To the design office,

We strip out and take down concrete inside buildings. We need a tracked demolition robot that one person drives by radio from a safe distance, seeing the tool even when it is out of sight. It will work with breakers, crushers and grabs. We and our sister firms would take about twelve a year.

It must carry 500 kg on the tool mounting at full reach, in front and to either side. Reach should be at least 4.5 m from the centre it turns about, and it should work on ceilings 6 m up. Beside walls and columns we need the tool half a metre to one side of the arm's line, still facing straight ahead.

Folded up, it has to pass a 2.4 m gate and weigh no more than 7 tonnes. We want 2 km/h on the flat and 15 degree ramps, over rubble, without cutting up finished floors. Many sites have no mains supply, and most work is indoors, so fumes matter.

Our tools have S40 brackets, with two 40 mm pins at 300 mm centres, and half-inch flat-face couplings to ISO 16028. The operator should lock and release a tool from the radio; hoses can be coupled by hand.

A burst hose must not let the arm or the machine drop. A stop, on the machine or the radio, must halt all motion but leave cameras and lamps on.

A steel fabricator with a machine shop will build it. He won't pay for patterns, dies or moulds, and his gear hobber feeds only straight through the work. This is an expensive machine that must earn its keep: sound rather than cheap, but without luxury.

The designer's answer:

**What 500 kg at the end of the arm asks**

The arm reaches 5.18 m from the slew axis to the tool pins, and its foot pin lies 340 mm behind that axis. The load alone gives 500 × 9.81 × 5.52 = 27 kN m at the foot. I estimate the arm's own weight adds 35 kN m, so the lift must give about 62 kN m.

Two cylinders of 90 mm bore at 21 MPa push 134 kN each. Their smallest lever, with boom 1 at its lowest, is 270 mm: 2 × 134 × 0.27 = 72 kN m. That is enough, at about 86 per cent of pump pressure.

**Standing still under a long arm**

The track centres are only 1,450 mm apart. With the arm out sideways, I estimate 965 kg of outer arm centred 3.16 m out. About the track's centre line, arm and load make 965 × 2.44 + 500 × 4.46 = 4,580 kg m. The other 5,335 kg gives 5,335 × 0.725 = 3,870 kg m. The machine would tip.

The 700 kg of ballast that the mass limit allows would add only 510 kg m. Tracks as wide as the gate, on 2,050 mm centres, would hold 5,470 against 4,140 kg m, a thin margin under a breaker. Four folding legs put the feet 2.06 m out to each side. The same sum then gives 2,620 against 10,990 kg m. Ahead, with the feet 1.37 m out and the rest centred on the slew axis, it gives 3,630 against 7,310. Nothing yet stops the arm from reaching out with the legs up. Until sensors show all four swung out and loaded, the control, taking the unmeasured telescope, sideways swing and head angles at their worst, must hold every part of it within 2.4 m of the slew axis, and must keep the legs down while the arm is past that. On a level floor the tracks bear this to the side even with the whole outer arm and the load at the limit: 1,465 × (2.4 − 0.725) = 2,450 against 3,870 kg m. Ahead, the idlers stand only 0.375 m out: 1,465 × 2.025 = 2,970 kg m asks that the rest be centred over 0.18 m aft of the slew axis, which is still to be worked out. The limit on ramps is still to be worked out. So are the sensors: how each leg shows which hole its drop pin is in and what pressure its cylinder holds, and where sensors and leads are safe from rubble.

Each leg swings on an upright 60 mm pin and is set by a 32 mm drop pin in one of four holes, 30 degrees apart. Its cylinder, of 120 mm bore, has a lever of about 159 mm in the working position. That gives 238 × 0.159 / 1.1 = 34 kN at the foot. With the arm over a front corner I expect about 27 kN there. The standing machine carries its tracks 95 mm clear of the floor.

**Getting to the work**

Steel tracks would score finished floors, so the belts are steel-cored rubber, 350 mm wide. Each drive gives 5 kN m at a pitch radius of about 205 mm, so the pair pulls 49 kN. A 15 degree ramp asks 61.8 × sin 15° = 16 kN, plus some 6 kN of rolling drag.

Full pull at full speed would need 49 × 0.68 = 33 kW, more than the pump gives. The motors therefore have two speeds: full torque in low, about 2.4 km/h in high.

**An arm that steps aside and stretches**

Slewing alone can put the tool half a metre aside, but at 3 m reach it also turns it by asin(0.5/3), nearly 10 degrees. So the middle of boom 2 is a box, 950 mm between its pins, that swings between two knuckles. A parallel tie bar keeps the outer knuckle facing ahead. At 47 degrees the offset is 950 × sin 47° = 695 mm to the right; to the left, at 15 degrees, it is 246 mm.

A fixed outer boom of full length would be clumsy close in. Boom 3 is therefore a sleeve that slides 600 mm over an inner box on acetal pads. Fully out, the pad centres still lie 268 mm apart. About 10 kN m there puts 37 kN on a 120 × 110 mm pad, or 2.8 MPa.

The telescope's cylinder could push 81 kN at full pressure. A 40 mm rod as long as the whole extended cylinder, 1,748 mm, would buckle at 85 kN. Its valve section is set to 12 MPa, which gives 46 kN.

**Cylinders and pins**

The twelve main cylinders come in four bores: 120, 90, 70 and 50 mm. Each bore has one design of gland and piston. A double holding valve is bolted straight to each barrel, and a steel pipe feeds the far port. No hose lies between the locked oil and its valve, so a burst hose doesn't drop the arm or a leg.

The pins are quenched and tempered 42CrMo4 in bronze bushes. The lift cylinders sit outside boom 1, with their eyes centred 37 mm beyond the boss that carries their rod pin. At 60 mm diameter the pin sees 134,000 × 37 / 21,200 = 234 MPa; at 50 mm it would see 404 MPa, too much under a breaker.

**Turning the arm and the tool**

Cylinders could slew the arm through part of a turn, but they lose leverage toward its ends. A four-point ball ring has none of that, and a rotary union takes oil and signals through its centre. The drive gives 2.4 kN m × 85/14 = 14.6 kN m. With about 25,000 kg m² swinging at full reach, it comes up to 30 degrees a second in about a second. The inner bolts see 4 × 55,300 / (16 × 0.456) = 30 kN each from overturning, modest for M16 of class 10.9.

At the head, a cylinder tilts the tool 40 degrees each way, and a worm turns it without end. The worm's lead angle is atan(6/58) = 5.9 degrees, so it resists being driven back, which a spur reducer wouldn't. The rated 3.5 kN m needs 3,500/34 = 103 N m before losses. I estimate 240 N m with them, from a 360 N m motor. The wheel's teeth have no throat, because the hobber feeds straight through. That costs contact area, and the teeth carry 3,500 / 0.102 = 34 kN. Their strength and wear aren't shown and must be worked out before release; the wheel may have to be wider.

The coupler hooks the rear tool pin. Two spring-shut bolts, 36 mm across, slide under the front one, and a small cylinder draws them back on command.

**Power and stopping indoors**

A mains cable would rule out many sites, so the machine carries a 36 kW diesel with a particle filter. The pump delivers 85 L/min at 21 MPa, which is 30 kW.

The filter lets the gases themselves through, so the stack stands 77 mm out of the roof to take a hose. A heat-proof one of 100 mm bore, 15 m long, comes in the box with its elbow and clamps, and leads them aft and outdoors. At full power I expect 0.12 m³/s in it, or 15 m/s, and a loss of about 0.7 kPa. The particle filter is ordered to leave 1 kPa of the engine's allowance free for that. The step from the stack's 50 mm bore, at 61 m/s, adds about another 0.5 kPa, so the order must be raised to 1.5 kPa.

An arm swung over the roof would tear the hose off. The control must therefore keep the arm 45 degrees clear of dead aft, until the operator, with the hose off, releases that sector on the radio. This needs a slew angle sensor, which isn't in the model yet. At 45 degrees the stack lies 1.4 m from the arm's line, and the arm stands out about 1.1 m at most.

The key, the stop button and the radio's two relays lie in one loop. When it opens, a contactor cuts the valve coils and the dump valve unloads the pump. The turret's two cameras and its lamps hang on a separate rail ahead of that contactor and stay live. The two fixed cameras would go dark if the chassis valve driver fed them, so they are fed from the fuse box, ahead of the contactor. The slip ring up to the turret's radio has no way free for their pictures, so each camera sends its own by a built-in radio link.

**Plate, bar and a dozen a year**

Castings would need patterns, so the structure is S355 plate, laser cut, bent where needed and welded. Hubs and bosses are turned and welded through their plates. This asks for flat parts, plain outlines and bores finished in line after welding. Hoods and housings are 3 mm sheet. Engine, pump, valves, slewing ring, travel drives, rollers and belts are bought.

**Building it and mending it**

The frame is welded and bushed first. Tracks, slew drive, union and ring follow, then the legs, the power module, the turret, and the arm from its foot outward. The turret's covers go on last. Hoses loop outside the hinges and end at bulkhead fittings on boom 3, so a damaged length can be changed alone. Two side hatches, a front cover and a roof lid open the power module.

**Where it stands against the brief**

- Payload, 500 kg at full reach: to be tested. I estimate 77 to 90 per cent of pump pressure in the boom cylinders at their worst poses.
- Safe footing at that reach: missed, until the legs have their sensors and the control its limits.
- Reach, 4.5 m: met, 5.18 m in front and to the sides. To the rear the arm works only with the exhaust hose off, and must be raised over the power module, about 2.1 m high.
- Ceiling, 6 m: met, about 6.9 m to the tool pins.
- Tool half a metre aside: met, 695 mm, to the right only.
- Gate, 2.4 m: met, 2.12 m over the steel of the folded legs. The hose loops are to be checked.
- Mass, 7 t: to be weighed. I expect 6.3 t with oil and fuel.
- Speed and ramp: met by calculation, 2.4 km/h, and 49 kN against 22 kN. Footing on the ramp is open. Over rubble the belly stands 255 mm up, to be tried on site.
- Floors, fumes and sight: rubber belts, a particle filter, an exhaust hose and four cameras answer them, but finished floors are missed under the feet. To be tested on site. The filter holds back soot but not exhaust gases, so closed rooms need ventilation wherever the hose doesn't reach outdoors. The feet are steel and need boards under them on finished floors. They must get bolted rubber soles. How these are held, and how thick they can be with the legs folded, is still to be worked out.
- Tool bracket, couplings and locking by radio: met. The latch's grip under hammering is to be tested.
- Burst hose, and halting all motion: provided for, to be tested.
- Cameras and lamps live in a stop: met, for all four cameras and both lamps.
- No mains supply, and no patterns, dies or moulds: met.
- Radio drive, and breakers, crushers and grabs: provided for. The radio's range is to be tested, and the buyer asked whether 85 L/min at 21 MPa suits the tools.
- Price: not costed.

Some tight spots stay open. The elbow's rod pin and the fold cylinder's base pin run at an estimated 300 to 310 MPa, and about 400 when the holding valves open. Their fatigue life must be worked out, and the pins made thicker if it falls short. The horn that anchors the tool cylinder sees about 260 MPa at peak, in S355, and needs a strain test and a fatigue sum for its welds. A rear leg folded right up passes the cooler hood with 7 mm to spare. Play and welding tolerances must be summed against that, the hood narrowed if they use it up, and the gap checked on every machine.

**An arm that can still outreach its tracks**

The model that follows has no leg sensors, no leads for them, no slew angle sensor, no exhaust hose or elbow and no soles under the feet. These, the limits that hang on the sensors and the sums left open above hold up its release.

design.py (build123d, millimetres) builds the pieces and their assembly, and ends with product, the parts list, where each made piece names the folder of its shop programs. Part 1 of 6:

FILE: design.py
import functools
import math
from collections import defaultdict, namedtuple

from build123d import *


# ---------------------------------------------------------------- general sizes
WELD_PLAY = 0.4  # a cut hole over the boss that is welded into it
PIN_PLAY = 0.1  # running fit, off the pin
PRESS, TURNED_PRESS = 0.05, 0.09  # over its seat: a bought bush, r6 in H7, and a turned one, which is reamed after pressing
BUSH_WALL = 5
LEAD_IN = 1
HEAD_T, CAP_T, HEAD_LIP, END_FLOAT = 8, 10, 7, 0.5  # head and cap of a capped pin
COLLAR_T, COLLAR_WALL, CROSS_BOLT, CROSS_HOLE = 25, 8, 10, 10.5  # a plain pin is bolted across, through a welded collar
LOCK_SCREW, LOCK_LONG, LOCK_HOLE, LOCK_DEEP = 8, 20, 8.5, 7  # the screws that reach into a capped pin
CAP_SCREW = 10
GREASE_THREAD, GREASE_WAY, NIPPLE_ROOM, NIPPLE_SINK = 10, 4, 22, 11
JIG_HOLE = 6.6  # lugs too wide for the vise are screwed down for boring
CLEAR = {4: 4.5, 5: 5.5, 6: 6.6, 8: 9, 10: 11, 12: 13.5, 16: 17.5, 20: 22}  # ISO 273 medium
PITCH = {4: 0.7, 5: 0.8, 6: 1, 8: 1.25, 10: 1.5, 12: 1.75, 16: 2, 20: 2.5}  # ISO 261 coarse
BOSS_D = {30: 56, 40: 68, 50: 84, 60: 100}  # bosses and hubs, by their pin
X, Y, Z = Vector(1, 0, 0), Vector(0, 1, 0), Vector(0, 0, 1)
SIDES = (1, -1)
CUT = Mode.SUBTRACT
S355, S235, DC01, C45, CRMO = "structural steel S355", "mild steel S235", "steel DC01", "steel C45", "alloy steel 42CrMo4"
BRONZE, IRON, ACETAL, FR4, SPRING_STEEL, EPDM = "phosphor bronze", "ductile iron", "acetal (POM)", "FR4", "spring steel", "rubber EPDM"
BLACK, OLIVE, GREY, ZINC, CHROME, BRIGHT, IVORY, GREEN = "#141416 paint", "#34341a paint", "#55575c paint", "zinc steel", "chrome", "steel", "#d8d2b8 plastic", "green plastic"

# ---------------------------------------------------------------- hydraulic cylinders, 21 MPa
# Four sizes share caps, glands, pistons, eyes and seals
# Anaerobic sealant locks and seals each piston on its stud. Ductile iron pistons and glands are their own guides
BAR = 210
Size = namedtuple("Size", "bore rod outer pin stud cord piston nose land thread flange cap valve")
LARGE = Size(120, 63, 140, 50, 42, 5, 45, 20, 20, 30, 15, 25, "large")
MEDIUM = Size(90, 56, 110, 50, 36, 5, 45, 20, 20, 30, 15, 25, "large")
SMALL = Size(70, 40, 85, 40, 27, 4, 36, 20, 16, 24, 12, 22, "small")
TINY = Size(50, 30, 62, 30, 20, 3, 26, 18, 12, 18, 10, 18, "small")
EYES = {70: (70, 66, 55, 74), 60: (70, 58, 48, 66), 50: (70, 52, 43, 60), 40: (56, 42, 35, 48), 30: (44, 32, 27, 36)}  # by pin: width, radius, pin to its flat, pin to the barrel
VALVES = {"large": (110, 64, 26, 22, 16), "small": (70, 36, 22, 18, 12)}  # length, width, height, banjo thread, pipe; ISO 8434-1 series S
PORT_HIGH, PORT_HOLE, PORT_SPIGOT, PORT_FLOOR = {"large": 18, "small": 15}, {"large": 16, "small": 14}, 5, 3  # the boss welded on each port
ROOT_FACE, BEVEL_SLOPE, WIPER_CORD, WIPER_BACK = 1.5, 0.6, 3, 5  # cap and tube are welded through the whole wall
CAP_SPIGOT, FINE, GLAND_STEP, SLIDE_PLAY, SQUEEZE = 8, 2, 4, 0.1, 0.8

# ---------------------------------------------------------------- main frame: y aft from the slew axis
FRAME_HALF, FRAME_FRONT, FRAME_REAR, FRAME_LOW, DECK_Z = 400, -1120, 1880, 690, 860
DECK_T, FRAME_T, ARM_T = 25, 12, 20
FRAME_WEBS = (-700, -290, 640, 1330, 1860)
BELLY_HALF, BELLY_FRONT, BELLY_REAR, BELLY_LOW = 200, -850, 1330, 350
AXLE_Y, AXLE_Z, AXLE_WIDE, AXLE_HIGH, AXLE_WALL = (30, 900), 430, 200, 120, 10  # the cross tubes
NOSE_HALF, NOSE_FRONT, NOSE_LOW, NOSE_TOP, NOSE_T = 450, -1275, 712, 970, 8
NAME_HALF, NAME_LOW, NAME_TOP = 420, 742, 938
ARM_HALF_HIGH = 60
TIE_PLATES, TIE_PLATE_LONG, TIE_PLATE_T = (-700, 1380), 398, 15  # carry the arms' lower plates across the frame
LANE_Z = 790  # hoses run along the frame above them
# ---------------------------------------------------------------- tracks: x aft, y up, z across
GAUGE, BELT_WIDE, BELT_R, CARCASS, LUG, GUIDE = 1450, 350, 195, 33, 22, 30
IDLER, SPROCKET = (-375, 345), (1405, 345)
SPROCKET_TEETH, BELT_PITCHES, TOOTH = 13, 49, 22
ROLLER_X, ROLLER_R = (-135, 270, 675, 1080), 65
GUARD_HALF, GUARD_T, GUARD_BOLT = 112, 8, (85, 62)
TRACK_IN, TRACK_T, TRACK_TOP, TRACK_LOW, TRACK_END = 105, 10, 500, 350, 1175
MOTOR_PLATE_T, MOTOR_LAP, END_WALL_T, END_WALL_LOW = 20, 80, 15, 290
YOKE_IN, YOKE_T, YOKE_HALF, YOKE_BACK, SPRING_LONG, RECOIL = 62, 20, 35, -150, 250, 30
# ---------------------------------------------------------------- slew
SLEW_MODULE, RING_TEETH, PINION_TEETH = 8, 85, 14
RING_Z, RING_HIGH, RING_STEP, BALL_R, INNER_BOLT_R, OUTER_BOLT_R, RING_BOLTS = 880, 52, 8, 262, 228, 300, 16
UNION_TOP, UNION_D, UNION_FLATS = 1028, 100, 84

# ---------------------------------------------------------------- outriggers: x outward from the lift pin, y up
SWING_X, SWING_Y, LEG_Z = 900, (-700, 1700), 800
SWING_OUT, SWING_STEPS = 60, (0, 30, 60, 90)  # degrees out from fore and aft
ROOT_REACH, ROOT_BACK, INDEX_R, INDEX_D, LINCH_D, ROOT_LOCK = 240, 150, 100, 32, 6, 55
LIFT_SPAN = (-5, 98)
LEG_BASE_PIN, LEG_ROD_PIN, FOOT_PIN = (-10, 195), (790, -312), (1100, -702)
ROOT_IN, ROOT_T, ROOT_GAP, SWING_T, SWING_PIN = 72, 20, 62, 25, 60
THIGH_IN, THIGH_T, DOUBLER_T, THIGH_SKIN, THIGH_BOSS_OUT = 113, 10, 6, 8, 133
THIGH_APEX, KNEE, KNEE_ANGLE, KNEE_LONG, KNEE_T = (282, 168), (866, -166), -75, 345, 20
SHIN_IN, SHIN_T, SHIN_FLANGE, SHIN_FRONT, SHIN_HEEL = 50, 10, 15, 122, -36
FOOT_IN, FOOT_T, PAD_T, PAD_LONG, PAD_WIDE = 66, 15, 12, 390, 230

# ---------------------------------------------------------------- boom: x forward, y up, z to the turret's right
SLEW, BOOM_1_ANGLE, BOOM_2_ANGLE, BREAK_ANGLE, BOOM_3_ANGLE, EXTENSION, HEAD_ANGLE = 20, 81.5, 25, 39, -56.5, 400, 13
BOOM_1_SPAN, BOOM_2_SPAN, BREAK_SPAN, BOOM_3_SPAN, TELESCOPE, PITCH_SPAN = (28, 100), (-87, 3), (-15, 47), (-123, -8), 600, (-20, 125)  # each from the link before
FOOT, LIFT_BASE, LIFT_SIDE = (-340, 1180), (60, 1175), 190
BOOM_1, BOOM_1_HALF, BOOM_T, BOOM_1_FRONT = 1405, 80, 12, -90
LIFT_EYE, FOLD_BASE, FOLD_EYE = (1220, 20), (198, -188), (185, -315)
FORK_IN, FORK_T, HINGE_IN, HINGE_T = 88, 20, 112, 25
BREAK_AT, BREAK_LONG, BREAK_HALF, BREAK_HIGH, TIE_SIDE = (340, -135), 950, 75, 100, 170
BREAK_BASE, BREAK_EYE, BREAK_RISE, TIE_DROP = (45, -305), (735, -186), 35, 50  # from the upright pin, on the knuckle and on the box
ELBOW, ELBOW_TRUNNION, ELBOW_ROCKER_AT, ELBOW_ROCKER, ELBOW_LINK, ELBOW_HORN = (560, 35), (28, 305), (395, 25), 322, 270, (-103, 253)
INNER_HALF, INNER_HIGH, INNER_T, INNER_START, INNER_END, EAR_T = 62, 100, 10, 60, 1130, 20
FLANGE_PAD_T, SIDE_PAD_T, PAD_PLAY = 12, 8, 0.5
SLEEVE_IN, SLEEVE_HIGH = INNER_HALF + SIDE_PAD_T + PAD_PLAY, INNER_HIGH + FLANGE_PAD_T + PAD_PLAY
SLEEVE_T, SLEEVE_START, SLEEVE_END = 10, 147, 1130  # drawn closed
SLIDE_BASE, SLIDE_EYE, SLIDE_BAR = (112, -36), (1260, -36), 120
TOOL_BASE, TOOL_ROCKER_AT, WRIST, TOOL_ROCKER, TOOL_LINK, HEAD_PINS = (80, 272), (1190, 50), (1400, 20), 352, 265, 305
ROCKER_IN, ROCKER_T, LINK_IN, LINK_T = 126, 20, 37, 20
ROD_PINS, LOCK_AT = {"Lift": 60, "Elbow": 70, "Tool": 60}, 116  # these pins are bent over a long span

# ---------------------------------------------------------------- electrics
SKIN = 3  # hoods and cabinets
BOARD_LONG, BOARD_WIDE, BOARD_T, BOARD_INSET, BOARD_HOLE, STANDOFF_D, STANDOFF_HIGH = 200, 110, 1.6, 6, 4.3, 7.1, 10
GROMMET_HOLE, GROMMET_BORE, PANEL_HOLE, GASKET_T, GASKET_GAP = 46, 38, 22.3, 3, 2.5

# ---------------------------------------------------------------- turret: x to its left, y aft
SPACER_T, BASE_T, TURRET_NOSE, TURRET_LEFT, TURRET_RIGHT, TURRET_REAR = 60, 25, 335, 652, -545, 887
HOOD_IN, HOOD_FRONT, HOOD_TOP, HOOD_SLOPE, HOOD_CREASE = 245, 480, 1750, 1.39, ((387, 66), (652, 120))
CABINET_IN, CABINET_LIP = -270, 40
LAMP_X, LAMP_BOX_HALF, LAMP_BOX_HIGH, LAMP_BOX_DEEP = (457, -408), 126, 100, 100
PEDESTAL_Y, PEDESTAL_HALF, PEDESTAL_HIGH, PEDESTAL_DEEP, CAMERA_PIVOT, CAMERA_TILT = 660, 75, 190, 140, 75, (-22, -4)
AERIAL_AT, AERIAL_HIGH = (555, 850), 600

# ---------------------------------------------------------------- head: x from the wrist pin to the link pin, y up
HEAD_IN, HEAD_CHEEK, HEAD_LOW, TILT_Y, TILT_SPAN, TILT_LUG_X = 98, 20, -95, -160, (-40, 40), (20, 315)
TILT_PLANE, TILT_TRUNNION, TILT_EYE, TRUNNION_IN = 190, (220, 152), (195, -130), 45  # out to the left and up from the tilt axis
TILT_PIN, BEARER_WIDE, FLAG_T, FLAG_SCREWS = 50, 40, 8, [(-12, -42), (12, -42)]
ROTATOR_AT, LID_T, CASE_T, FLOOR_T, CASE_R, CASE_END, CASE_BACK = (180, -222), 20, 90, 20, 140, 118, -196
WORM_MODULE, WORM_PRESSURE, WORM_D, WHEEL_TEETH, WHEEL_WIDE, BACKLASH = 6, 25, 58, 34, 50, 0.6
WORM_HALF, JOURNAL, WORM_SEAT, BEARING_T, MOTOR_SHAFT, KEY_WIDE, KEY_TOP = 62, 40, 80, 25, 25, 8, 15.8
WASHER_T, WHEEL_PLAY, SPIGOT, PILOT, SWIVEL_D, FLANGE_D, FLANGE_T = 4, 0.15, 150, 80, 60, 250, 14
WASHER_D, HUB_CORD, SHIM_T, CENTRE_RING_T, HUB_BOLT_R, DOWEL_D, DOWEL_LONG = 210, 5, 1, 18, 58, 16, 110
COUPLER_HALF, COUPLER_T, TOOL_PINS, TOOL_PIN_D, TOOL_PIN_Z = 100, 20, 300, 40, -60  # S40 tool bracket
ROOF_T, CROSS_T, SEAT_D, COUPLING_THREAD = 25, 15, TOOL_PIN_D + 0.4, 22
LATCH_D, LATCH_SIDE, LATCH_Z, LATCH_STROKE, COUPLER_FRONT, COUPLER_BACK, LATCH_BAR_X, LATCH_HEEL, LATCH_TIP = 36, 48, -94, 50, 118, -110, 30, -32, 124
LATCH_SPRING_D, LATCH_WIRE, LATCH_TAIL, WEDGE_ANGLE, WEDGE_RISE, SWIVEL_FLATS = 40, 5, 28, 10, 5.2, 46

# ---------------------------------------------------------------- power module: the housing's sizes are those of its inside
TRAY_T, BEARER_T, TRAY_HALF, MODULE_FRONT, TRAY_REAR = 12, 8, 560, 1150, 2090
HOUSING_HALF, SKIRT_TOP, WAIST_Z, CHAMFER_Y, BROW_Z, ROOF_Y, ROOF_Z = 647, 920, 1030, 1410, 1680, 1510, 1787
TAIL_KNEE, TAIL_Y = 2420, 2490
SHELF_Z, SHELF_T, COOLER_HALF, COOLER_FRONT, COOLER_REAR, COOLER_EAVE, COOLER_TOP, COOLER_RIDGE = 1184, 10, 760, 2000, 2530, 1856, 1990, 640
GRILLE, CORE_X, CORE_T, FAN_AT = (2080, 2460, 1240, 1745), 630, 70, (2250, 1490)
HATCH, HATCH_HINGES = (1425, 1715, 1040, 1462), (1157, 1398)
SERVICE, PANEL_Z, PANEL_WIDE, PANEL_HIGH, PANEL_DEEP = (130, 520, 960, 1620), 1165, 160, 250, 30
TANK_LONG, TANK_WIDE, TANK_HIGH, TANK_LID, OIL_TANK_AT, FUEL_TANK_AT = 600, 260, 620, 6, (-200, 1295), (0, 2380)
ENGINE_AT, ENGINE_FOOT, MOUNT_HIGH, BATTERY_AT, SWITCH_WALL_Y, FILTER_AT = (-190, 1730, 1200), 10, 50, (400, 1295), 1446, (-460, 1540)
EXHAUST_AT, STACK_X, BULLET_AT = (2100, 1880), -100, (20, 1560)
SHIELD_Y, SHIELD_HALF, SHIELD_LOW = 2218, 460, 1480  # between the exhaust and the fuel tank
LID_SPAN, LID_RUN = (-480, 340), (35, 290)  # across the roof, and up its slope
SUCTION_PORT, CASE_DRAIN_PORT, DRAIN_PORT = (90, 90), (200, 520), (0, 35)  # on the oil tank's wall
BATTERY_WIDE, BATTERY_LONG, BATTERY_HIGH, BATTERY_PITCH, STRAP_WIDE = 127, 187, 203, 140, 60  # JIS B19
STRAP_LINE = [(-138, 0), (-99.5, 0), (-99.5, BATTERY_HIGH), (99.5, BATTERY_HIGH), (99.5, 0), (138, 0)]


# ---------------------------------------------------------------- plane geometry
def polar(point, radius, angle):
    return (point[0] + radius * math.cos(math.radians(angle)), point[1] + radius * math.sin(math.radians(angle)))


def heading(a, b):
    return math.degrees(math.atan2(b[1] - a[1], b[0] - a[0]))


def shifted(origin, angle, point):
    """A point of a link that lies at origin, turned by angle."""
    return polar(polar(origin, point[0], angle), point[1], angle + 90)


def around(point, offsets):
    return [shifted(point, 0, p) for p in offsets]


def knee(a, reach_a, b, reach_b):
    """Where two links from a and b meet, left of the line from a to b."""
    span = math.dist(a, b)
    return polar(a, reach_a, heading(a, b) + math.degrees(math.acos((reach_a**2 + span**2 - reach_b**2) / (2 * reach_a * span))))


def circle_of(count, radius, start=0, centre=(0, 0)):
    return [polar(centre, radius, start + 360 * k / count) for k in range(count)]


def grid(xs, ys):
    return [(x, y) for x in xs for y in ys]


def box_corners(x0, x1, y0, y1):
    return [(x0, y0), (x1, y0), (x1, y1), (x0, y1)]


def mirrored(half):
    """An outline that is symmetric about the x axis, from its upper half."""
    return [*half, *((p[0], -p[1], *p[2:]) for p in reversed(half) if p[1])]


def anticlockwise(points):
    area = sum(a[0] * b[1] - b[0] * a[1] for a, b in zip(points, [*points[1:], points[0]]))
    return list(points) if area >= 0 else list(reversed(points))


def eased(points, radius):
    """The same outline with its sharp corners rounded."""
    points, out = anticlockwise(points), []
    for k, p in enumerate(points):
        before, after = heading(points[k - 1], p), heading(p, points[(k + 1) % len(points)])
        turn = (after - before + 180) % 360 - 180
        r = math.copysign(radius, turn)
        out.append(p if len(p) > 2 else (*polar(p, r / math.cos(math.radians(turn / 2)), before + turn / 2 + 90), r))
    return out


def contour(points):
    """A face drawn round corners (x, y) and circles (x, y, r); a negative r is a hollow."""
    points = [(*p, 0)[:3] for p in anticlockwise(points)]
    pairs = list(zip(points, [*points[1:], points[0]]))
    normals = [heading(a, b) - math.degrees(math.acos((a[2] - b[2]) / math.dist(a[:2], b[:2]))) for a, b in pairs]
    edges = []
    for k, (a, b) in enumerate(pairs):
        sweep = (normals[k] - normals[k - 1]) % 360 - 360 * (a[2] < 0)
        if a[2]:
            edges.append(Edge.make_three_point_arc(*(polar(a, a[2], normals[k - 1] + sweep * f) for f in (0, 0.5, 1))))
        edges.append(Edge.make_line(polar(a, a[2], normals[k]), polar(b, b[2], normals[k])))
    return Face(Wire(edges))


# ---------------------------------------------------------------- features
def plate(outline, thickness, on=Plane.XY, mode=Mode.ADD):
    extrude(on * contour(outline), thickness, dir=on.z_dir, mode=mode)


def window(outline, on=Plane.XY, depth=120):
    extrude(on * contour(outline), depth, dir=on.z_dir, both=True, mode=CUT)


def slab(x0, x1, y0, y1, z0, z1, radius=0, mode=Mode.ADD):
    corners = box_corners(x0, x1, y0, y1)
    plate(eased(corners, radius) if radius else corners, z1 - z0, Plane.XY.offset(z0), mode)


def disc(diameter, start, end, *centres, on=Plane.XY, mode=Mode.ADD):
    with Locations(*(on.location * Pos(*c[:2], (start + end) / 2) for c in centres or [(0, 0)])):
        Cylinder(diameter / 2, abs(end - start), mode=mode)


def holes(diameter, *centres, on=Plane.XY, depth=120):
    disc(diameter, -depth, depth, *centres, on=on, mode=CUT)


def tapped(size, depth, *centres, on=Plane.XY):
    """Blind threads below a plane, with their tap drill three pitches deeper."""
    disc(size, -depth, 0, *centres, on=on, mode=CUT)
    disc(size - PITCH[size], -depth - 3 * PITCH[size], 0, *centres, on=on, mode=CUT)


def turned(profile, on=Plane.XY, mode=Mode.ADD):
    """Revolves (radius, z) corners about the plane's normal."""
    revolve(Face(Wire.make_polygon([on.from_local_coords((r, 0, z)) for r, z in profile])), Axis(on.origin, on.z_dir), mode=mode)


def sleeve(outer, inner, length, edge=LEAD_IN):
    """The profile of a ring with broken edges."""
    a, b = inner / 2, outer / 2
    return [(a + edge, 0), (b - edge, 0), (b, edge), (b, length - edge), (b - edge, length), (a + edge, length), (a, length - edge), (a, edge)]


def bend_radius(thickness):
    return thickness * (1.5 if thickness < 3 else 2 if thickness < 6 else 2.5 if thickness < 12 else 3)


def folded(facets, thickness, inside):
    """Sheet bent along the edges that its facets share. Facets are flat polygons of the outer skin; the metal lies on the side of the first one that inside points to."""
    facets = [[Vector(p) for p in facet] for facet in facets]
    normal = lambda f: sum((a.cross(b) for a, b in zip(f, [*f[1:], f[0]])), Vector()).normalized()
    rim = lambda f: list(zip(f, [*f[1:], f[0]]))
    if normal(facets[0]).dot(inside) < 0:
        facets[0].reverse()
    folds = []
    for k, facet in enumerate(facets[1:], 1):
        j, a, b = next((j, a, b) for j in range(k) for a, b in rim(facets[j]) if a in facet and b in facet)
        if (a, b) in rim(facet):
            facet.reverse()
        folds.append((j, k, a, b))
    faces, bends = [Face(Wire.make_polygon(f)) for f in facets], []
    for j, k, a, b in folds:
        along, near, far = (b - a).normalized(), normal(facets[j]), normal(facets[k])
        angle = math.degrees(math.atan2(near.cross(far).dot(along), near.dot(far)))
        reach = bend_radius(thickness) + thickness if angle < 0 else -bend_radius(thickness)
        setback = abs(reach * math.tan(math.radians(angle / 2)))
        for i, way in ((j, near.cross(along)), (k, along.cross(far))):
            faces[i] = faces[i].split(Plane(a + way * setback, z_dir=way))
        bends.append((j, k, a, along, near, far, angle, reach, setback))
    for face, facet in zip(faces, facets):
        extrude(face, thickness, dir=normal(facet))
    for j, k, a, along, near, far, angle, reach, setback in bends:
        start = a + near.cross(along) * setback
        spans = [[(Vector(v) - a).dot(along) for v in faces[i].vertices() if abs((Vector(v) - a).dot(way) - setback) < 1e-4] for i, way in ((j, near.cross(along)), (k, along.cross(far)))]
        p, q = start + along * max(map(min, spans)), start + along * min(map(max, spans))
        revolve(Face(Wire.make_polygon([p, q, q + near * thickness, p + near * thickness])), Axis(start + near * reach, along * math.copysign(1, angle)), abs(angle))


def strip(line, thickness, width, on=Plane.XY):
    """A strip bent along a line, the metal on its left, centred on the plane."""
    facets = [[on.from_local_coords((*p, z)) for p, z in ((a, -width / 2), (b, -width / 2), (b, width / 2), (a, width / 2))] for a, b in zip(line, line[1:])]
    folded(facets, thickness, on.from_local_coords(polar((0, 0), 1, heading(*line[:2]) + 90)) - on.origin)


def pan(x0, x1, y0, y1, depth, thickness, on=Plane.XY):
    """A sheet with four flanges folded up along the plane's normal."""
    corners, relief = [Vector(p) for p in box_corners(x0, x1, y0, y1)], bend_radius(thickness) + thickness + 0.5
    facets = [corners]
    for a, b in zip(corners, [*corners[1:], corners[0]]):
        inward = (b - a).normalized() * relief
        facets.append([a, b, b - inward + Z * (relief - 1), b - inward + Z * depth, a + inward + Z * depth, a + inward + Z * (relief - 1)])
    folded([[on.from_local_coords(p) for p in facet] for facet in facets], thickness, on.z_dir)


# ---------------------------------------------------------------- placing
def link(point, angle=0, z=0):
    """The frame of a link in the plane of its parent."""
    return Pos(*point[:2], z) * Rot(0, 0, angle)


def facing(point, way, x_dir=None):
    """A place whose z points along way."""
    return Plane(point, x_dir=x_dir, z_dir=way).location


def pair(inner, thickness, point=(0, 0), angle=0):
    """Two like plates, the inner faces this far each side of the middle."""
    return [link(point, angle, inner), link(point, angle, -inner - thickness)]


def across(a, b):
    """Frame of a plate that runs from a toward b, its y across the width and its thickness left of that line."""
    along = Vector(*polar((0, 0), 1, heading(a, b)))
    return facing(a, Z.cross(along), along)


def lengthwise(x):
    """Frame of a plate that stands along the machine from x on: its x is aft, its y up."""
    return facing((x, 0, 0), X, Y)


def crosswise(y):
    """Frame of a plate that stands across the machine, its rear face at y."""
    return facing((0, y, 0), -Y, X)


def spot(frame, point=(0, 0, 0)):
    return [round(v, 10) for v in (frame * Pos(*point)).position]


def aim(frame, way):
    return [round(v, 12) for v in (frame * Pos(Vector(way))).position - frame.position]


PLACES, BODIES = defaultdict(list), defaultdict(list)
PIVOTS = {}
JOINS, JOINTS, LOOPS, STOPS, COUPLES, DRIVES, SPRINGS, CABLES, GROUPS = ([] for _ in range(9))


class Kit:
    """A sub-assembly: its pieces are placed in its own frame, in the order in which they go on."""

    def __init__(self, name, body, frame):
        self.name, self.body, self.frame, self.steps = name, body, frame, []

    def move(self, way, travel):
        """way is a direction, or a list of straight moves from the piece's place outward."""
        if not self.steps:
            return {}
        return {"path": [aim(self.frame, leg) for leg in way]} if isinstance(way, list) and isinstance(way[0], Vector) else {"from": aim(self.frame, way), "travel": travel}

    def put(self, piece, at=Location(), way=Z, travel=400, body=None, beside=False, **joins):
        """Adds a copy that comes from way; weld=, press= and the like name the copies that it is joined to."""
        PLACES[piece].append(self.frame * at)
        copy = f"{piece}-{len(PLACES[piece])}"
        BODIES[body or self.body].append(copy)
        for kind, others in joins.items():
            JOINS.extend([copy, other, kind] for other in ([others] if isinstance(others, str) else others))
        if beside:
            self.steps[-1]["put"].append(copy)
        else:
            self.steps.append({"put": [copy], **self.move(way, travel)})
        return copy

    def both(self, piece, places, travel=200, **joins):
        """A pair, one from each side."""
        return [self.put(piece, at, Z * side, travel, **joins) for at, side in zip(places, SIDES)]

    def screws(self, piece, on, points, travel=55, body=None, aside=None):
        """Screws whose heads bear on the place on; aside: the move that first brings them over their holes."""
        way = [Vector(aim(on, leg)) for leg in (Z * travel, aside)] if aside else aim(on, Z)
        return [self.put(piece, on * Pos(*p[:2]), way, travel, body, beside=k > 0) for k, p in enumerate(points)]

    def unit(self, parts, at, way, travel=400):
        """The parts of one bought unit, as (piece, body), put on together."""
        return [self.put(piece, at, way, travel, body, beside=k > 0) for k, (piece, body) in enumerate(parts)]

    def fit(self, kit, way, travel=600):
        """Adds a sub-assembly; way is in its own frame."""
        GROUPS.append({"group": kit.name, "steps": kit.steps})
        between = self.frame.inverse() * kit.frame
        way = [Vector(aim(between, leg)) for leg in way] if isinstance(way, list) else aim(between, way)
        self.steps.append({"put": ["@" + kit.name], **self.move(way, travel)})

    def hub(self, at, size, length, weld):
        """A tube welded through two cheeks."""
        return self.put(f"Hub {size}x{length}", at * Pos(0, 0, -length / 2), aim(at, Z), length + 50, weld=weld)

    def bushes(self, hub, at, size, length):
        for side in SIDES:
            self.put(f"Bush {size}x{size}", at * facing((0, 0, side * length / 2), -Z * side), aim(at, Z * side), size + 20, press=hub)

    def bosses(self, point, size, inner, outer, cheeks):
        """The two eyes of a fork, each welded through its cheek."""
        return [self.put(f"Boss {size}x{outer - inner}", at, Z * side, outer - inner + 40, weld=cheek) for at, side, cheek in zip(pair(inner, outer - inner, point), SIDES, cheeks)]

    def locked_bosses(self, at, size, inner, outer, cheeks):
        """The two eyes of a fork, each tapped along x for a lock screw."""
        for side, cheek in zip(SIDES, cheeks):
            self.put(f"Boss {size}x{outer - inner}", at * facing((0, 0, side * inner), Z * side, X), Z * side, outer - inner + 40, weld=cheek)

    def collar(self, name, at, size, grip, weld):
        """Welds the collar of the pin of this name to the +z side of its fork; the cross bolt will lie along x."""
        self.put(f"Pin collar {size}", at * Pos(0, 0, grip / 2), aim(at, Z), 40, weld=weld)
        PIVOTS[name] = (self.frame * at, size, grip, self.body)

    def pin(self, name, plug="Grease nipple"):
        """A plain pin goes in through its collar. The cross bolt keeps it from turning and from walking out."""
        place, size, grip, body = PIVOTS[name]
        at = self.frame.inverse() * place
        way = Vector(aim(at, Z))
        self.put(f"Pin {size}x{grip}", at * Pos(0, 0, -grip / 2), way, grip + COLLAR_T + 5, body)
        self.put(plug, at * facing((0, 0, NIPPLE_SINK - grip / 2), -Z, X), -way, 25, body)
        flat = lambda side: at * facing((side * (size / 2 + COLLAR_WALL), 0, (grip + COLLAR_T) / 2), X * side, Z)
        long = max(size + 30, 70)
        self.screws(f"Bolt M{CROSS_BOLT}x{long}", flat(1), [(0, 0)], long + 5, body)
        self.screws(f"Lock nut M{CROSS_BOLT}", flat(-1), [(0, 0)], long - size - 12, body)

    def capped_pin(self, at, size, grip, body=None, lock=None):
        """A headed pin from -z, with the cap and screw that keep it; lock: how far from its middle two screws reach into it."""
        way = Vector(aim(at, Z))
        self.put(f"Pin {size}x{grip}", at * Pos(0, 0, -grip / 2), -way, grip + 30, body)
        self.put(f"Pin cap {size}", at * Pos(0, 0, grip / 2 + END_FLOAT), way, 25, body)
        self.put("Cap screw", at * Pos(0, 0, grip / 2 + END_FLOAT + CAP_T), way, 40, body)
        if lock:
            self.screws("Lock screw", at * Plane.YZ.offset(size / 2 - LOCK_DEEP + 2 + LOCK_LONG).location, grid((0,), (-lock, lock)), 30, body)


def hinge(name, on, moves, at, span=None, **words):
    JOINTS.append({"name": name, "type": "hinge", "on": on, "moves": moves, "at": spot(at), "axis": aim(at, Z), **({"range": [round(v, 2) for v in span]} if span else {}), **words})


def slide(name, on, moves, at, way, span, **words):
    JOINTS.append({"name": name, "type": "slide", "on": on, "moves": moves, "at": spot(at), "axis": aim(at, way), "range": [round(v, 2) for v in span], **words})


def loop(one, other, at):
    LOOPS.append({"between": [one, other], "at": spot(at), "axis": aim(at, Z)})


# ---------------------------------------------------------------- pins, bushes, bosses, screws
# Pins are turned from quenched and tempered bar. Screws are of class 10.9 and go in with thread locker.
# The pins' bushes have ISO 4379 sizes and graphite plugs, so those on capped pins, which have no grease way, run without.
def pin_shaft(size, length, outlet):
    """The nipple is sunk in one end, and the grease comes out as near to outlet as a drill reaches."""
    r, way = (size - PIN_PLAY) / 2, min(outlet + 5, 108)
    turned([(0, 0), (r - LEAD_IN, 0), (r, 3), (r, length - 3), (r - LEAD_IN, length), (0, length)])
    disc(NIPPLE_ROOM, 0, NIPPLE_SINK, mode=CUT)
    disc(GREASE_THREAD, 0, NIPPLE_SINK + 12, mode=CUT)
    disc(GREASE_THREAD - PITCH[GREASE_THREAD], 0, way, mode=CUT)
    disc(GREASE_WAY, 0, size, (0, way - 5), on=Plane.YZ, mode=CUT)


def pin(size, grip):
    with BuildPart() as part:
        pin_shaft(size, grip + COLLAR_T, grip // 2)
        holes(CROSS_HOLE, (0, grip + COLLAR_T / 2), on=Plane.YZ)
    return part.part


def pin_collar(size):
    flat = size / 2 + COLLAR_WALL
    with BuildPart() as part:
        turned(sleeve(2 * flat + 6, size, COLLAR_T))
        for side in SIDES:  # seats for the bolt and its nut
            window(box_corners(side * flat, side * 2 * flat, -flat, flat))
        holes(CROSS_HOLE, (0, COLLAR_T / 2), on=Plane.YZ)
    return part.part


def capped_pin(size, grip, lock=None):
    r, head, end = (size - PIN_PLAY) / 2, size / 2 + HEAD_LIP, grip + END_FLOAT
    with BuildPart() as part:
        turned([(0, -HEAD_T), (head - 1.5, -HEAD_T), (head, 1.5 - HEAD_T), (head, 0), (r, 0), (r, end - 3), (r - LEAD_IN, end), (0, end)])
        tapped(CAP_SCREW, 20, on=Plane.XY.offset(end))
        if lock:
            disc(LOCK_HOLE, size / 2 - LOCK_DEEP, size, *((0, grip / 2 + side * lock) for side in SIDES), on=Plane.YZ, mode=CUT)
    return part.part


def pin_cap(size):
    r, bore, sink = size / 2 + HEAD_LIP, CLEAR[CAP_SCREW] / 2, 1.12 * CAP_SCREW  # ISO 10642 countersink
    with BuildPart() as part:
        turned([(bore, 0), (r, 0), (r, CAP_T - 1.5), (r - 1.5, CAP_T), (sink, CAP_T), (bore, CAP_T - sink + bore)])
    return part.part


def bush(size, length, press=PRESS):
    with BuildPart() as part:
        turned(sleeve(size + 2 * BUSH_WALL + press, size, length))
    return part.part


def boss(size, length, locks=()):
    with BuildPart() as part:
        turned(sleeve(BOSS_D[size], size, length))
        for z in locks:
            disc(LOCK_SCREW, 0, BOSS_D[size], (0, z), on=Plane.YZ, mode=CUT)
    return part.part


def hub(size, length):
    with BuildPart() as part:
        turned(sleeve(BOSS_D[size], size + 2 * BUSH_WALL, length))
        turned(box_corners(size / 2 + 2, size / 2 + BUSH_WALL + 1, size, length - size))  # shoulders for the bushes
    return part.part


def seat(size):
    """The cut hole that takes a boss or hub."""
    return BOSS_D[size] + WELD_PLAY


def shank(size, length):
    turned([(0, 0), (size / 2, 0), (size / 2, 0.6 - length), (size / 2 - 0.6, -length), (0, -length)])


def bolt(size, length):
    flats, high = {6: (10, 4), 8: (13, 5.3), 10: (16, 6.4), 12: (18, 7.5), 16: (24, 10), 20: (30, 12.5)}[size]  # ISO 4017
    with BuildPart() as part:
        plate(circle_of(6, flats / math.sqrt(3)), high)
        shank(size, length)
    return part.part


def socket_screw(size, length):
    head, key = {5: (8.5, 4), 6: (10, 5), 8: (13, 6), 10: (16, 8), 12: (18, 10), 16: (24, 14), 20: (30, 17)}[size]  # ISO 4762
    with BuildPart() as part:
        disc(head, 0, size)
        plate(circle_of(6, key / math.sqrt(3)), size / 2, Plane.XY.offset(size / 2), CUT)
        shank(size, length)
    return part.part


def button_screw(size, length):
    head, high, key = {4: (7.6, 2.2, 2.5), 6: (10.5, 3.3, 4), 8: (14, 4.4, 5), 10: (17.5, 5.5, 6)}[size]  # ISO 7380
    with BuildPart() as part:
        turned([(0, 0), (head / 2, 0), (head / 2, 0.2 * high), (0.42 * head, 0.6 * high), (0.22 * head, high), (0, high)])
        plate(circle_of(6, key / math.sqrt(3)), high, Plane.XY.offset(0.4 * high), CUT)
        shank(size, length)
    return part.part


def nut(size):
    flats, high = {6: (10, 5.2), 8: (13, 6.8), 10: (16, 8.4), 12: (18, 10.8), 16: (24, 14.8)}[size]  # ISO 4032
    with BuildPart() as part:
        plate(circle_of(6, flats / math.sqrt(3)), high)
        holes(size)
    return part.part


def seal_ring(bore, cord):
    with BuildPart() as part:
        turned(circle_of(8, cord / 2, centre=((bore + cord) / 2, 0)))
    return part.part


def male(size, start, end, pitch=None):
    return {"male": True, "d": size, "pitch": pitch or PITCH[size], "from": list(start), "to": list(end)}


def female(size, points, start, end, on=Plane.XY, pitch=None):
    """Tapped holes of a bought unit, along the plane's normal."""
    return [{"male": False, "d": size, "pitch": pitch or PITCH[size], "from": spot(on.location, (*p[:2], start)), "to": spot(on.location, (*p[:2], end))} for p in points]


def make_cap_screw():
    with BuildPart() as part:
        turned([(0, 0), (11.2, 0), (5, -6.2), (5, -24), (4, -25), (0, -25)])
        plate(circle_of(6, 3.46), 4, Plane.XY.offset(-4), CUT)
    return part.part


def make_lock_screw():
    with BuildPart() as part:
        shank(LOCK_SCREW, LOCK_LONG)
        plate(circle_of(6, 2.3), 4, Plane.XY.offset(-4), CUT)
    return part.part


def make_lock_nut_m10():
    with BuildPart() as part:
        plate(circle_of(6, 16 / math.sqrt(3)), 8.4)  # ISO 7040
        turned([(0, 8.4), (7.5, 8.4), (7.5, 10.3), (6.4, 11.4), (0, 11.4)])
        holes(10)
    return part.part


def make_grease_nipple():
    with BuildPart() as part:
        plate(circle_of(6, 7), 4)
        turned([(0, -6), (5, -6), (5, 0), (2.2, 4), (2.2, 6), (3.2, 7.5), (2, 10), (0, 10)])
    return part.part


class Ram(namedtuple("Ram", "name size shortest longest nose_at", defaults=[None])):
    """Lengths are between the pins. nose_at: how far the gland stands ahead of the trunnions, if it has them."""

    @property
    def stroke(self):
        return round(self.longest - self.shortest, 1)

    @property
    def rod_pin(self):
        return ROD_PINS.get(self.name, self.size.pin)

    @property
    def tube(self):
        s = self.size
        return CAP_SPIGOT + 2 * s.nose + s.piston + self.stroke + s.land + s.thread

    @property
    def start(self):
        """From the base pin to the tube."""
        s = self.size
        return self.nose_at - s.flange - self.tube if self.nose_at else EYES[s.pin][3] + s.cap - CAP_SPIGOT

    @property
    def rod(self):
        """From the piston's face to the eye's foot."""
        s = self.size
        return round(self.shortest - EYES[self.rod_pin][2] - self.start - CAP_SPIGOT - s.nose - s.piston, 1)

    @property
    def ports(self):
        s = self.size
        return (CAP_SPIGOT + s.nose - 6, self.tube - s.thread - s.land - s.nose / 2)

    @property
    def pipe(self):
        return round(self.ports[1] - self.ports[0] - VALVES[self.size.valve][0] + 24, 1)

    def push(self):
        return BAR / 10 * math.pi / 4 * self.size.bore**2


def weld_bevel(s):
    """Radius of the root face, and length of the bevel, on both tube and cap."""
    root = s.bore / 2 + ROOT_FACE
    return root, round(BEVEL_SLOPE * (s.outer / 2 - root), 1)


def port_boss(kind):
    """Gives the banjo a flat seat and a full thread on the round barrel."""
    bore, spigot, high = VALVES[kind][3] / 2, PORT_HOLE[kind] / 2 - 0.1, PORT_HIGH[kind]
    way = spigot - 1.4
    with BuildPart() as part:
        turned([(way, -PORT_SPIGOT), (spigot, -PORT_SPIGOT), (spigot, 0), (bore + 5, 0), (bore + 5, high), (bore, high), (bore, PORT_FLOOR), (way, PORT_FLOOR)])
    return part.part


def port_thread(kind):
    return female(VALVES[kind][3], [(0, 0)], PORT_HIGH[kind], PORT_FLOOR, pitch=1.5)


def barrel(ram):
    s = ram.size
    r, out, top = s.bore / 2, s.outer / 2, ram.tube
    with BuildPart() as part:
        mouth, (root, bevel) = r + GLAND_STEP / 2, weld_bevel(s)
        turned([(r, 0), (root, 0), (out, bevel), (out, top), (mouth, top), (mouth, top - s.thread - 2), (r, top - s.thread - 5)])
        disc(PORT_HOLE[s.valve], 0, out, *((0, z) for z in ram.ports), on=Plane.YZ, mode=CUT)
    return part.part


def base_cap(s, neck=True):
    r, out, step = s.bore / 2 - SLIDE_PLAY, s.outer / 2, s.cap - CAP_SPIGOT
    root, bevel = weld_bevel(s)
    with BuildPart() as part:
        turned([(0, 0), (out - 2, 0), (out, 2), (out, step - bevel), (root, step), (r, step), (r, s.cap - LEAD_IN), (r - LEAD_IN, s.cap), (0, s.cap)])
        if neck:
            disc(EYES[s.pin][1], EYES[s.pin][2] - EYES[s.pin][3], 0)
    return part.part


def groove(radius, middle, cord, way):
    """Corners of an O-ring's groove, rising in z; way is -1 in a shaft and 1 in a bore."""
    half, floor = 0.59 * cord, radius + way * SQUEEZE * cord
    return [(radius, middle - half), (floor, middle - half), (floor, middle + half), (radius, middle + half)]


def gland(s):
    """z = 0 is the tube's end."""
    r, bore, out, screw = (s.bore - SLIDE_PLAY) / 2, s.rod / 2, s.outer / 2, (s.bore + GLAND_STEP) / 2
    land, nose = -s.thread - s.land, (s.bore + s.rod) / 4
    with BuildPart() as part:
        turned([(bore + LEAD_IN, land - s.nose), (nose, land - s.nose), (nose, land), (r - LEAD_IN, land), (r, land + LEAD_IN), *groove(r, land + s.land * 0.4, s.cord, -1),
                (r, -s.thread), (screw, 2 - s.thread), (screw, -4), (r, -4), (r, 0), (out, 0), (out, s.flange - 2), (out - 2, s.flange),
                (bore + LEAD_IN, s.flange), (bore, s.flange - LEAD_IN), *groove(bore, s.flange - WIPER_BACK, WIPER_CORD, 1)[::-1], *groove(bore, -s.cord, s.cord, 1)[::-1], (bore, land - s.nose + LEAD_IN)])
        disc(6, s.flange - 6, s.flange, *circle_of(2, (out + bore) / 2), mode=CUT)  # for a pin spanner
    return part.part


def piston(s):
    """z = 0 is the face on the rod's shoulder."""
    r, nose, end = (s.bore - SLIDE_PLAY) / 2, (s.bore + s.stud) / 4, -s.piston - s.nose
    with BuildPart() as part:
        turned([(s.stud / 2, end), (nose, end), (nose, -s.piston), (r - LEAD_IN, -s.piston), (r, LEAD_IN - s.piston), *groove(r, -s.piston / 2, s.cord, -1), (r, -LEAD_IN), (r - LEAD_IN, 0), (s.stud / 2, 0)])
    return part.part


def rod(ram):
    s = ram.size
    r, stud = (s.rod - SLIDE_PLAY) / 2, s.stud / 2
    with BuildPart() as part:
        turned([(0, -s.piston), (stud - 1.5, -s.piston), (stud, 1.5 - s.piston), (stud, -5), (stud - 1.5, -5), (stud - 1.5, 0), (r - LEAD_IN, 0), (r, 3), (r, ram.rod - 8), (r - 8, ram.rod), (0, ram.rod)])
    return part.part


def eye(size):
    width, radius, flat, _ = EYES[size]
    with BuildPart() as part:
        turned(sleeve(2 * radius, size + 2 * BUSH_WALL, width))
        window(box_corners(flat, 2 * radius, -radius, radius))
    return part.part


def feed_pipe(ram):
    outer = VALVES[ram.size.valve][4]
    with BuildPart() as part:
        disc(outer, 0, ram.pipe)
        disc(outer - 4, 0, ram.pipe, mode=CUT)
    return part.part


def port_block(kind, length):
    """A fitting that sits on a port, z out of the barrel; the feed pipe leaves along x."""
    _, width, height, thread, pipe = VALVES[kind]
    with BuildPart() as part:
        if length:
            slab(-20, length - 20, -width / 2, width / 2, 0, height, 3)
            for y in (-width / 4, width / 4):  # the two cartridges
                plate(circle_of(6, width / 5, centre=(y, height / 2)), 22, Plane.YZ.offset(-42))
        else:
            disc(thread + 12, 0, height)
            disc(pipe + 8, 0, 28, (0, height / 2), on=Plane.YZ)
        end = length - 20 if length else 28
        disc(pipe, end - 16, end, (0, height / 2), on=Plane.YZ, mode=CUT)
        disc(pipe - 4, 0, end, (0, height / 2), on=Plane.YZ, mode=CUT)
        holes(thread + 0.4)
    return part.part


def banjo_reach(kind):
    return VALVES[kind][2] + PORT_HIGH[kind] - PORT_FLOOR - 1


def banjo_bolt(kind):
    _, _, height, thread, pipe = VALVES[kind]
    with BuildPart() as part:
        plate(circle_of(6, thread * 0.72), 8)
        shank(thread, banjo_reach(kind))
        disc(pipe - 2, -banjo_reach(kind) - 1, -height / 8, mode=CUT)
        holes(pipe - 5, (0, -height / 2), on=Plane.YZ)
    return part.part


def banjo_thread(kind):
    _, _, height, thread, _ = VALVES[kind]
    return male(thread, (0, 0, -height), (0, 0, -banjo_reach(kind)), 1.5)


def gland_thread(s, male_side, top=0):
    return {"male": male_side, "d": s.bore + GLAND_STEP, "pitch": FINE, "from": [0, 0, top - 4 * male_side], "to": [0, 0, top - s.thread]}


def stud_thread(s, male_side):
    return {"male": male_side, "d": s.stud, "pitch": FINE, "from": [0, 0, -5 * male_side], "to": [0, 0, -s.piston - s.nose * (not male_side)]}


RAM_PORTS, RAM_COPIES, WORKED = {}, {}, []


def worked_hinge(ram, sense, *words):
    """A hinge that the cylinder named turns, holds and stops; sense is 1 if its angle grows as the rod runs out."""
    hinge(*words)
    WORKED.append((JOINTS[-1], ram, sense))


def hold_worked_joints():
    for joint, ram, sense in WORKED:
        face, tube, *ends = RAM_COPIES[ram]
        joint["holds_by"] = [face, tube]
        STOPS.extend({"joint": joint["name"], "at": at, "between": [face, end]} for at, end in zip(joint["range"], ends[::sense]))


def cylinder(ram, name, on, moves, frame, base, end, speed, valve_side=1, at_base=False, trunnion=None, bar_limit=BAR, port_turn=0):
    """A cylinder between two pins in the plane of frame, and the drive that it is; speed in mm a second, bar_limit as set on its valve section."""
    s, length = ram.size, math.dist(base[:2], end[:2])
    width, foot = EYES[s.pin][0], EYES[ram.rod_pin][2]
    frame = frame * link(base, heading(base, end)) * Rot(90 - 90 * valve_side, 0, 0)
    along = lambda x: facing((x, 0, 0), X, Y)
    shell, stem = Kit(name + " cylinder", name + " barrel", frame), Kit(name + " piston and rod", name + " rod", frame)
    ported = Rot(port_turn, 0, 0)
    tube = shell.put(ram.name + " tube", ported * along(ram.start))
    if trunnion:
        trunnion(shell, tube)
    for k, z in enumerate(ram.ports):
        shell.put(f"Port boss {s.valve}", ported * facing((ram.start + z, s.outer / 2, 0), Y, X), aim(ported, Y), 15, beside=k > 0, weld=tube)
    bush_long = width // 10 * 10
    cap = shell.put(f"{'Plain' if trunnion else 'Base'} cap {s.bore}", along(ram.start - s.cap + CAP_SPIGOT), -X, 60, weld=tube)
    if not trunnion:
        ring = shell.put(f"Eye {s.pin}", Pos(0, 0, -width / 2), -X, 60, weld=cap)
        shell.put(f"Bush {s.pin}x{bush_long}", Pos(0, 0, -bush_long / 2), Z, width + 10, press=ring)
    shoulder, mouth = length - foot - ram.rod, ram.start + ram.tube
    bar = stem.put(ram.name + " rod", along(shoulder))
    ring = stem.put(f"Eye {ram.rod_pin}", link((length, 0), 180, -width / 2), X, 60, weld=bar)
    stem.put(f"Bush {ram.rod_pin}x{bush_long}", Pos(length, 0, -bush_long / 2), Z, width + 10, press=ring)
    head, plunger = Kit(name + " gland", shell.body, frame), Kit(name + " piston", stem.body, frame)
    guide = head.put(f"Gland {s.bore}", along(mouth))
    head.put(f"Rod seal {s.bore}", along(mouth - s.cord), X, 60, press=guide)
    head.put(f"Wiper {s.bore}", along(mouth + s.flange - WIPER_BACK), X, 30, press=guide)
    head.put(f"Gland seal {s.bore}", along(mouth - s.thread - 0.6 * s.land), -X, 60, press=guide)
    stem.fit(head, -X, ram.rod + 100)
    face = plunger.put(f"Piston {s.bore}", along(shoulder))
    plunger.put(f"Piston seal {s.bore}", along(shoulder - s.piston / 2), -X, 60, press=face)
    stem.fit(plunger, -X, 100)
    shell.fit(stem, X, ram.tube + 20)
    valve_length, _, height, _, _ = VALVES[s.valve]
    near, far = (ram.start + z for z in (ram.ports if at_base else ram.ports[::-1]))
    way, seat_y = X if at_base else -X, s.outer / 2 + PORT_HIGH[s.valve]
    feed = Kit(name + " valve", shell.body, frame * ported)
    valve = feed.put(f"Holding valve {s.valve}", facing((near, seat_y, 0), Y, way))
    pipe = feed.put(ram.name + " pipe", facing(Vector(near, seat_y + height / 2, 0) + way * (valve_length - 36), way), way, 40, crimp=valve)
    feed.put(f"Banjo {s.valve}", facing((far, seat_y, 0), Y, -way), way, 40, crimp=pipe)
    shell.fit(feed, Y, 80)
    shell.screws(f"Banjo bolt {s.valve}", ported * facing((0, seat_y + height, 0), Y, X), [(near, 0), (far, 0)], 50)
    RAM_PORTS[name] = feed.frame * Pos(near + way.X * valve_length / 4, seat_y + height, 0)
    RAM_COPIES[name] = (face, tube, cap, guide)
    span = (ram.shortest - length, ram.longest - length)
    hinge(name + " barrel", on, shell.body, frame)
    slide(name + " stroke", shell.body, stem.body, frame, X, span)
    STOPS.extend({"joint": name + " stroke", "at": round(at, 2), "between": [face, other]} for at, other in zip(span, (cap, guide)))
    loop(stem.body, moves, frame * Pos(length, 0, 0))
    # rated: its push at the pump's pressure; it pulls with about two thirds of that, and the holding valve opens at 1.3 times it
    push = ram.push() * bar_limit / BAR
    DRIVES.append({"joint": name + " stroke", "by": [tube, bar], "rated": round(push, -2), "peak": round(1.3 * push, -2), "speed": speed, "brake": True})
    return shell


# ---------------------------------------------------------------- main frame
PINION = (0, SLEW_MODULE * (RING_TEETH + PINION_TEETH) / 2)
INNER_BOLTS, OUTER_BOLTS = (circle_of(RING_BOLTS, r, 180 / RING_BOLTS) for r in (INNER_BOLT_R, OUTER_BOLT_R))
SLEW_DRIVE_BOLTS, UNION_BOLTS = circle_of(6, 108, 0, PINION), circle_of(4, 82, 45)
MODULE_BOLTS = grid((-340, 340), (1465, 1800))
DECK_LOOM = (215, 1240)
NAME_SCREWS = grid((-400, 0, 400), (NAME_LOW + 16, NAME_TOP - 16))
BELLY_SCREWS = grid((-172, 172), (490, 620))
CHASSIS_VALVE_BOLTS = grid((-250, 250), (NAME_LOW + 56, NAME_TOP - 56))
INDEX_HOLES = [polar((0, 0), INDEX_R, 90 + a) for a in SWING_STEPS]
ARM_LONG, SWING_HUB = SWING_X - FRAME_HALF, 2 * ARM_HALF_HIGH + 2

ARM_WEBS = (((-ARM_LONG, -62), (-48, -62)), ((-20, 134), (8 - ARM_LONG, 345)))
WEB_HALF, WEB_TOP = FRAME_HALF - FRAME_T, DECK_Z - DECK_T


def make_deck():
    with BuildPart() as part:
        slab(-FRAME_HALF, FRAME_HALF, FRAME_FRONT, FRAME_REAR, 0, DECK_T)
        holes(134)
        holes(160.4, PINION)  # pilots the slew drive
        holes(130, DECK_LOOM)
        holes(CLEAR[16], *INNER_BOLTS)
        holes(CLEAR[12], *SLEW_DRIVE_BOLTS)
        holes(10, *UNION_BOLTS)
        holes(16, *MODULE_BOLTS)
    return part.part


def make_frame_side():
    with BuildPart() as part:
        slab(FRAME_FRONT, FRAME_REAR, FRAME_LOW, WEB_TOP, 0, FRAME_T)
        for y in (-880, 1130):  # hoses to the legs
            window([(y - 35, 775, 36), (y + 35, 775, 36)])
    return part.part


def make_frame_web():
    with BuildPart() as part:
        slab(-WEB_HALF, WEB_HALF, FRAME_LOW, WEB_TOP, 0, FRAME_T)
        for x in (-250, 250):
            window([(x - 70, LANE_Z - 8, 38), (x + 70, LANE_Z - 8, 38)])
    return part.part


def make_frame_tie():
    with BuildPart() as part:
        slab(-WEB_HALF, WEB_HALF, 0, TIE_PLATE_LONG, 0, TIE_PLATE_T)
    return part.part


def make_frame_floor():
    with BuildPart() as part:
        slab(-FRAME_HALF - 10, FRAME_HALF + 10, FRAME_FRONT, FRAME_REAR, 0, FRAME_T)
        for y0, y1 in ((-640, -340), (-200, 580), (720, 1260)):
            window(eased(box_corners(-160, 160, y0, y1), 50))
    return part.part


def make_ring_seat():
    with BuildPart() as part:
        disc(2 * BALL_R - 4, 0, RING_Z - DECK_Z)
        holes(390)
        holes(16, *INNER_BOLTS)
    return part.part


def make_arm_plate():
    with BuildPart() as part:
        horn = ROOT_REACH - ROOT_BACK  # ends the leg's swing
        plate([(0, 0, 75), (horn, ROOT_IN + 6), (horn, 112), (0, INDEX_R + 40), (-ARM_LONG, 380), (-ARM_LONG, -80)], ARM_T)
        holes(seat(SWING_PIN))
        holes(INDEX_D, *INDEX_HOLES)
    return part.part


def make_arm_front_web():
    with BuildPart() as part:
        slab(0, math.dist(*ARM_WEBS[0]), ARM_T - ARM_HALF_HIGH, ARM_HALF_HIGH - ARM_T, 0, FRAME_T)
    return part.part


def make_arm_rear_web():
    with BuildPart() as part:
        slab(0, math.dist(*ARM_WEBS[1]), ARM_T - ARM_HALF_HIGH, ARM_HALF_HIGH - ARM_T, 0, FRAME_T)
    return part.part


def make_belly_side():
    with BuildPart() as part:
        top, wide, high = FRAME_LOW - FRAME_T, AXLE_WIDE / 2 + 0.15, AXLE_HIGH / 2 + 0.15
        plate([(BELLY_FRONT, top), (BELLY_FRONT, 430), (BELLY_FRONT + 250, BELLY_LOW), (BELLY_REAR - 250, BELLY_LOW), (BELLY_REAR, top)], FRAME_T)
        for y in AXLE_Y:
            window(eased(box_corners(y - wide, y + wide, AXLE_Z - high, AXLE_Z + high), 2 * AXLE_WALL))
        holes(70, (1150, 590))  # hoses to the travel drive
    return part.part


def make_belly_front():
    with BuildPart() as part:
        slab(-BELLY_HALF - FRAME_T, BELLY_HALF + FRAME_T, 430, FRAME_LOW - FRAME_T, 0, FRAME_T)
        window(eased(box_corners(-145, 145, 475, 635), 30))
        holes(8, *BELLY_SCREWS)
    return part.part


def make_belly_cover():
    with BuildPart() as part:
        slab(-195, 195, 455, 655, 0, 3, 12)
        holes(CLEAR[8], *BELLY_SCREWS)
    return part.part


def make_cross_tube():
    with BuildPart() as part:
        half = GAUGE / 2 - TRACK_IN - TRACK_T
        for inset, mode in ((0, Mode.ADD), (AXLE_WALL, CUT)):
            slab(inset - AXLE_WIDE / 2, AXLE_WIDE / 2 - inset, inset - AXLE_HIGH / 2, AXLE_HIGH / 2 - inset, -half, half, 2 * AXLE_WALL - inset, mode)
    return part.part


def make_nose_back():
    with BuildPart() as part:
        slab(-NOSE_HALF, NOSE_HALF, FRAME_LOW, NOSE_TOP, 0, FRAME_T)
        holes(10, *CHASSIS_VALVE_BOLTS)
        holes(90, *grid((-340, 340), (775,)))
        holes(50, *grid((-390, 390), (915,)))
    return part.part


def make_nose_box():
    with BuildPart() as part:
        back = FRAME_FRONT - FRAME_T
        strip([(back, NOSE_TOP), (NOSE_FRONT, NOSE_TOP), (NOSE_FRONT, NOSE_LOW), (back, NOSE_LOW)], NOSE_T, 2 * NOSE_HALF - 2 * NOSE_T, Plane.YZ)
        front = Plane(crosswise(NOSE_FRONT))
        window(eased(box_corners(-370, 370, NAME_LOW + 30, NAME_TOP - 30), 12), front, 10)
        holes(8, *NAME_SCREWS, on=front, depth=10)
    return part.part


def make_nose_end():
    with BuildPart() as part:
        slab(NOSE_FRONT, FRAME_FRONT - FRAME_T, NOSE_LOW, NOSE_TOP, 0, NOSE_T)
    return part.part


def make_name_plate():
    with BuildPart() as part:
        slab(-NAME_HALF, NAME_HALF, NAME_LOW, NAME_TOP, 0, 3, 8)
        holes(CLEAR[8], *NAME_SCREWS)
    return part.part


def valve_bank(sections, bolts):
    """A proportional valve, its slices side by side along x on a foot plate, with a solenoid at each end of each."""
    xs, ys = zip(*bolts)
    middle, half, pitch = (max(ys) + min(ys)) / 2, (max(ys) - min(ys)) / 2, (max(xs) - min(xs) - 40) / (sections + 2)
    with BuildPart() as part:
        slab(min(xs) - 14, max(xs) + 14, min(ys) - 14, max(ys) + 14, 0, 10)
        for k in range(sections + 2):
            x = min(xs) + 20 + k * pitch
            slab(x + 1, x + pitch - 1, middle - 0.6 * half, middle + 0.6 * half, 10, 72)
            if 0 < k <= sections:
                disc(min(34, pitch - 6), -middle - half - 12, -middle + half + 12, (x + pitch / 2, 42), on=Plane.XZ)
        holes(CLEAR[10], *bolts)
    return part.part


def make_chassis_valve():
    return valve_bank(8, CHASSIS_VALVE_BOLTS)


# ---------------------------------------------------------------- tracks
ROLLER_Y = IDLER[1] - BELT_R + ROLLER_R
DRIVE_BOLTS, SPROCKET_BOLTS, TENSIONER_BOLTS = circle_of(6, 105, 30), circle_of(8, 119), [(-38, 0), (38, 0)]
GUARD_BOLTS = [(x + side * GUARD_BOLT[0], ROLLER_Y + GUARD_BOLT[1]) for x in ROLLER_X for side in SIDES]
SPRING_AT = YOKE_BACK + YOKE_T + 15
TRACK_WALL = SPRING_AT + SPRING_LONG + 15


def on_belt(run, radius):
    """The point at that radius, run pitches along the belt from the top of the sprocket."""
    straight = SPROCKET[0] - IDLER[0]
    wrap = SPROCKET_TEETH / 2
    run %= BELT_PITCHES
    centres, start = (SPROCKET, IDLER), 90
    if run >= BELT_PITCHES / 2:
        run, centres, start = run - BELT_PITCHES / 2, centres[::-1], 270
    if run <= wrap:
        return polar(centres[0], radius, start - 180 * run / wrap)
    return polar(polar(centres[0], radius, start - 180), straight * (run - wrap) / (BELT_PITCHES / 2 - wrap), start + 90)


def make_track_belt():
    with BuildPart() as part:
        back, tip = BELT_R + CARCASS, BELT_R + CARCASS + LUG
        for z, stagger in ((-BELT_WIDE / 2, 0), (0, 0.5)):
            plate([on_belt(k + stagger + at, r) for k in range(BELT_PITCHES) for at, r in ((0.2, back), (0.3, tip), (0.7, tip), (0.8, back))], BELT_WIDE / 2, Plane.XY.offset(z))
        window([(*IDLER, BELT_R - GUIDE), (*SPROCKET, BELT_R - GUIDE)], depth=BELT_WIDE)
        for z, wide in ((-BELT_WIDE / 2, BELT_WIDE / 2 - 50), (-20, 40), (50, BELT_WIDE / 2 - 50)):
            plate([(*IDLER, BELT_R), (*SPROCKET, BELT_R)], wide, Plane.XY.offset(z), CUT)
        pocket = ((-0.32, BELT_R - 8), (-0.16, BELT_R + TOOTH + 1), (0.16, BELT_R + TOOTH + 1), (0.32, BELT_R - 8))  # the teeth drive the steel cores between these
        extrude([Pos(0, 0, -14) * contour([on_belt(k + at, r) for at, r in pocket]) for k in range(BELT_PITCHES)], 28, dir=Z, mode=CUT)
    return part.part
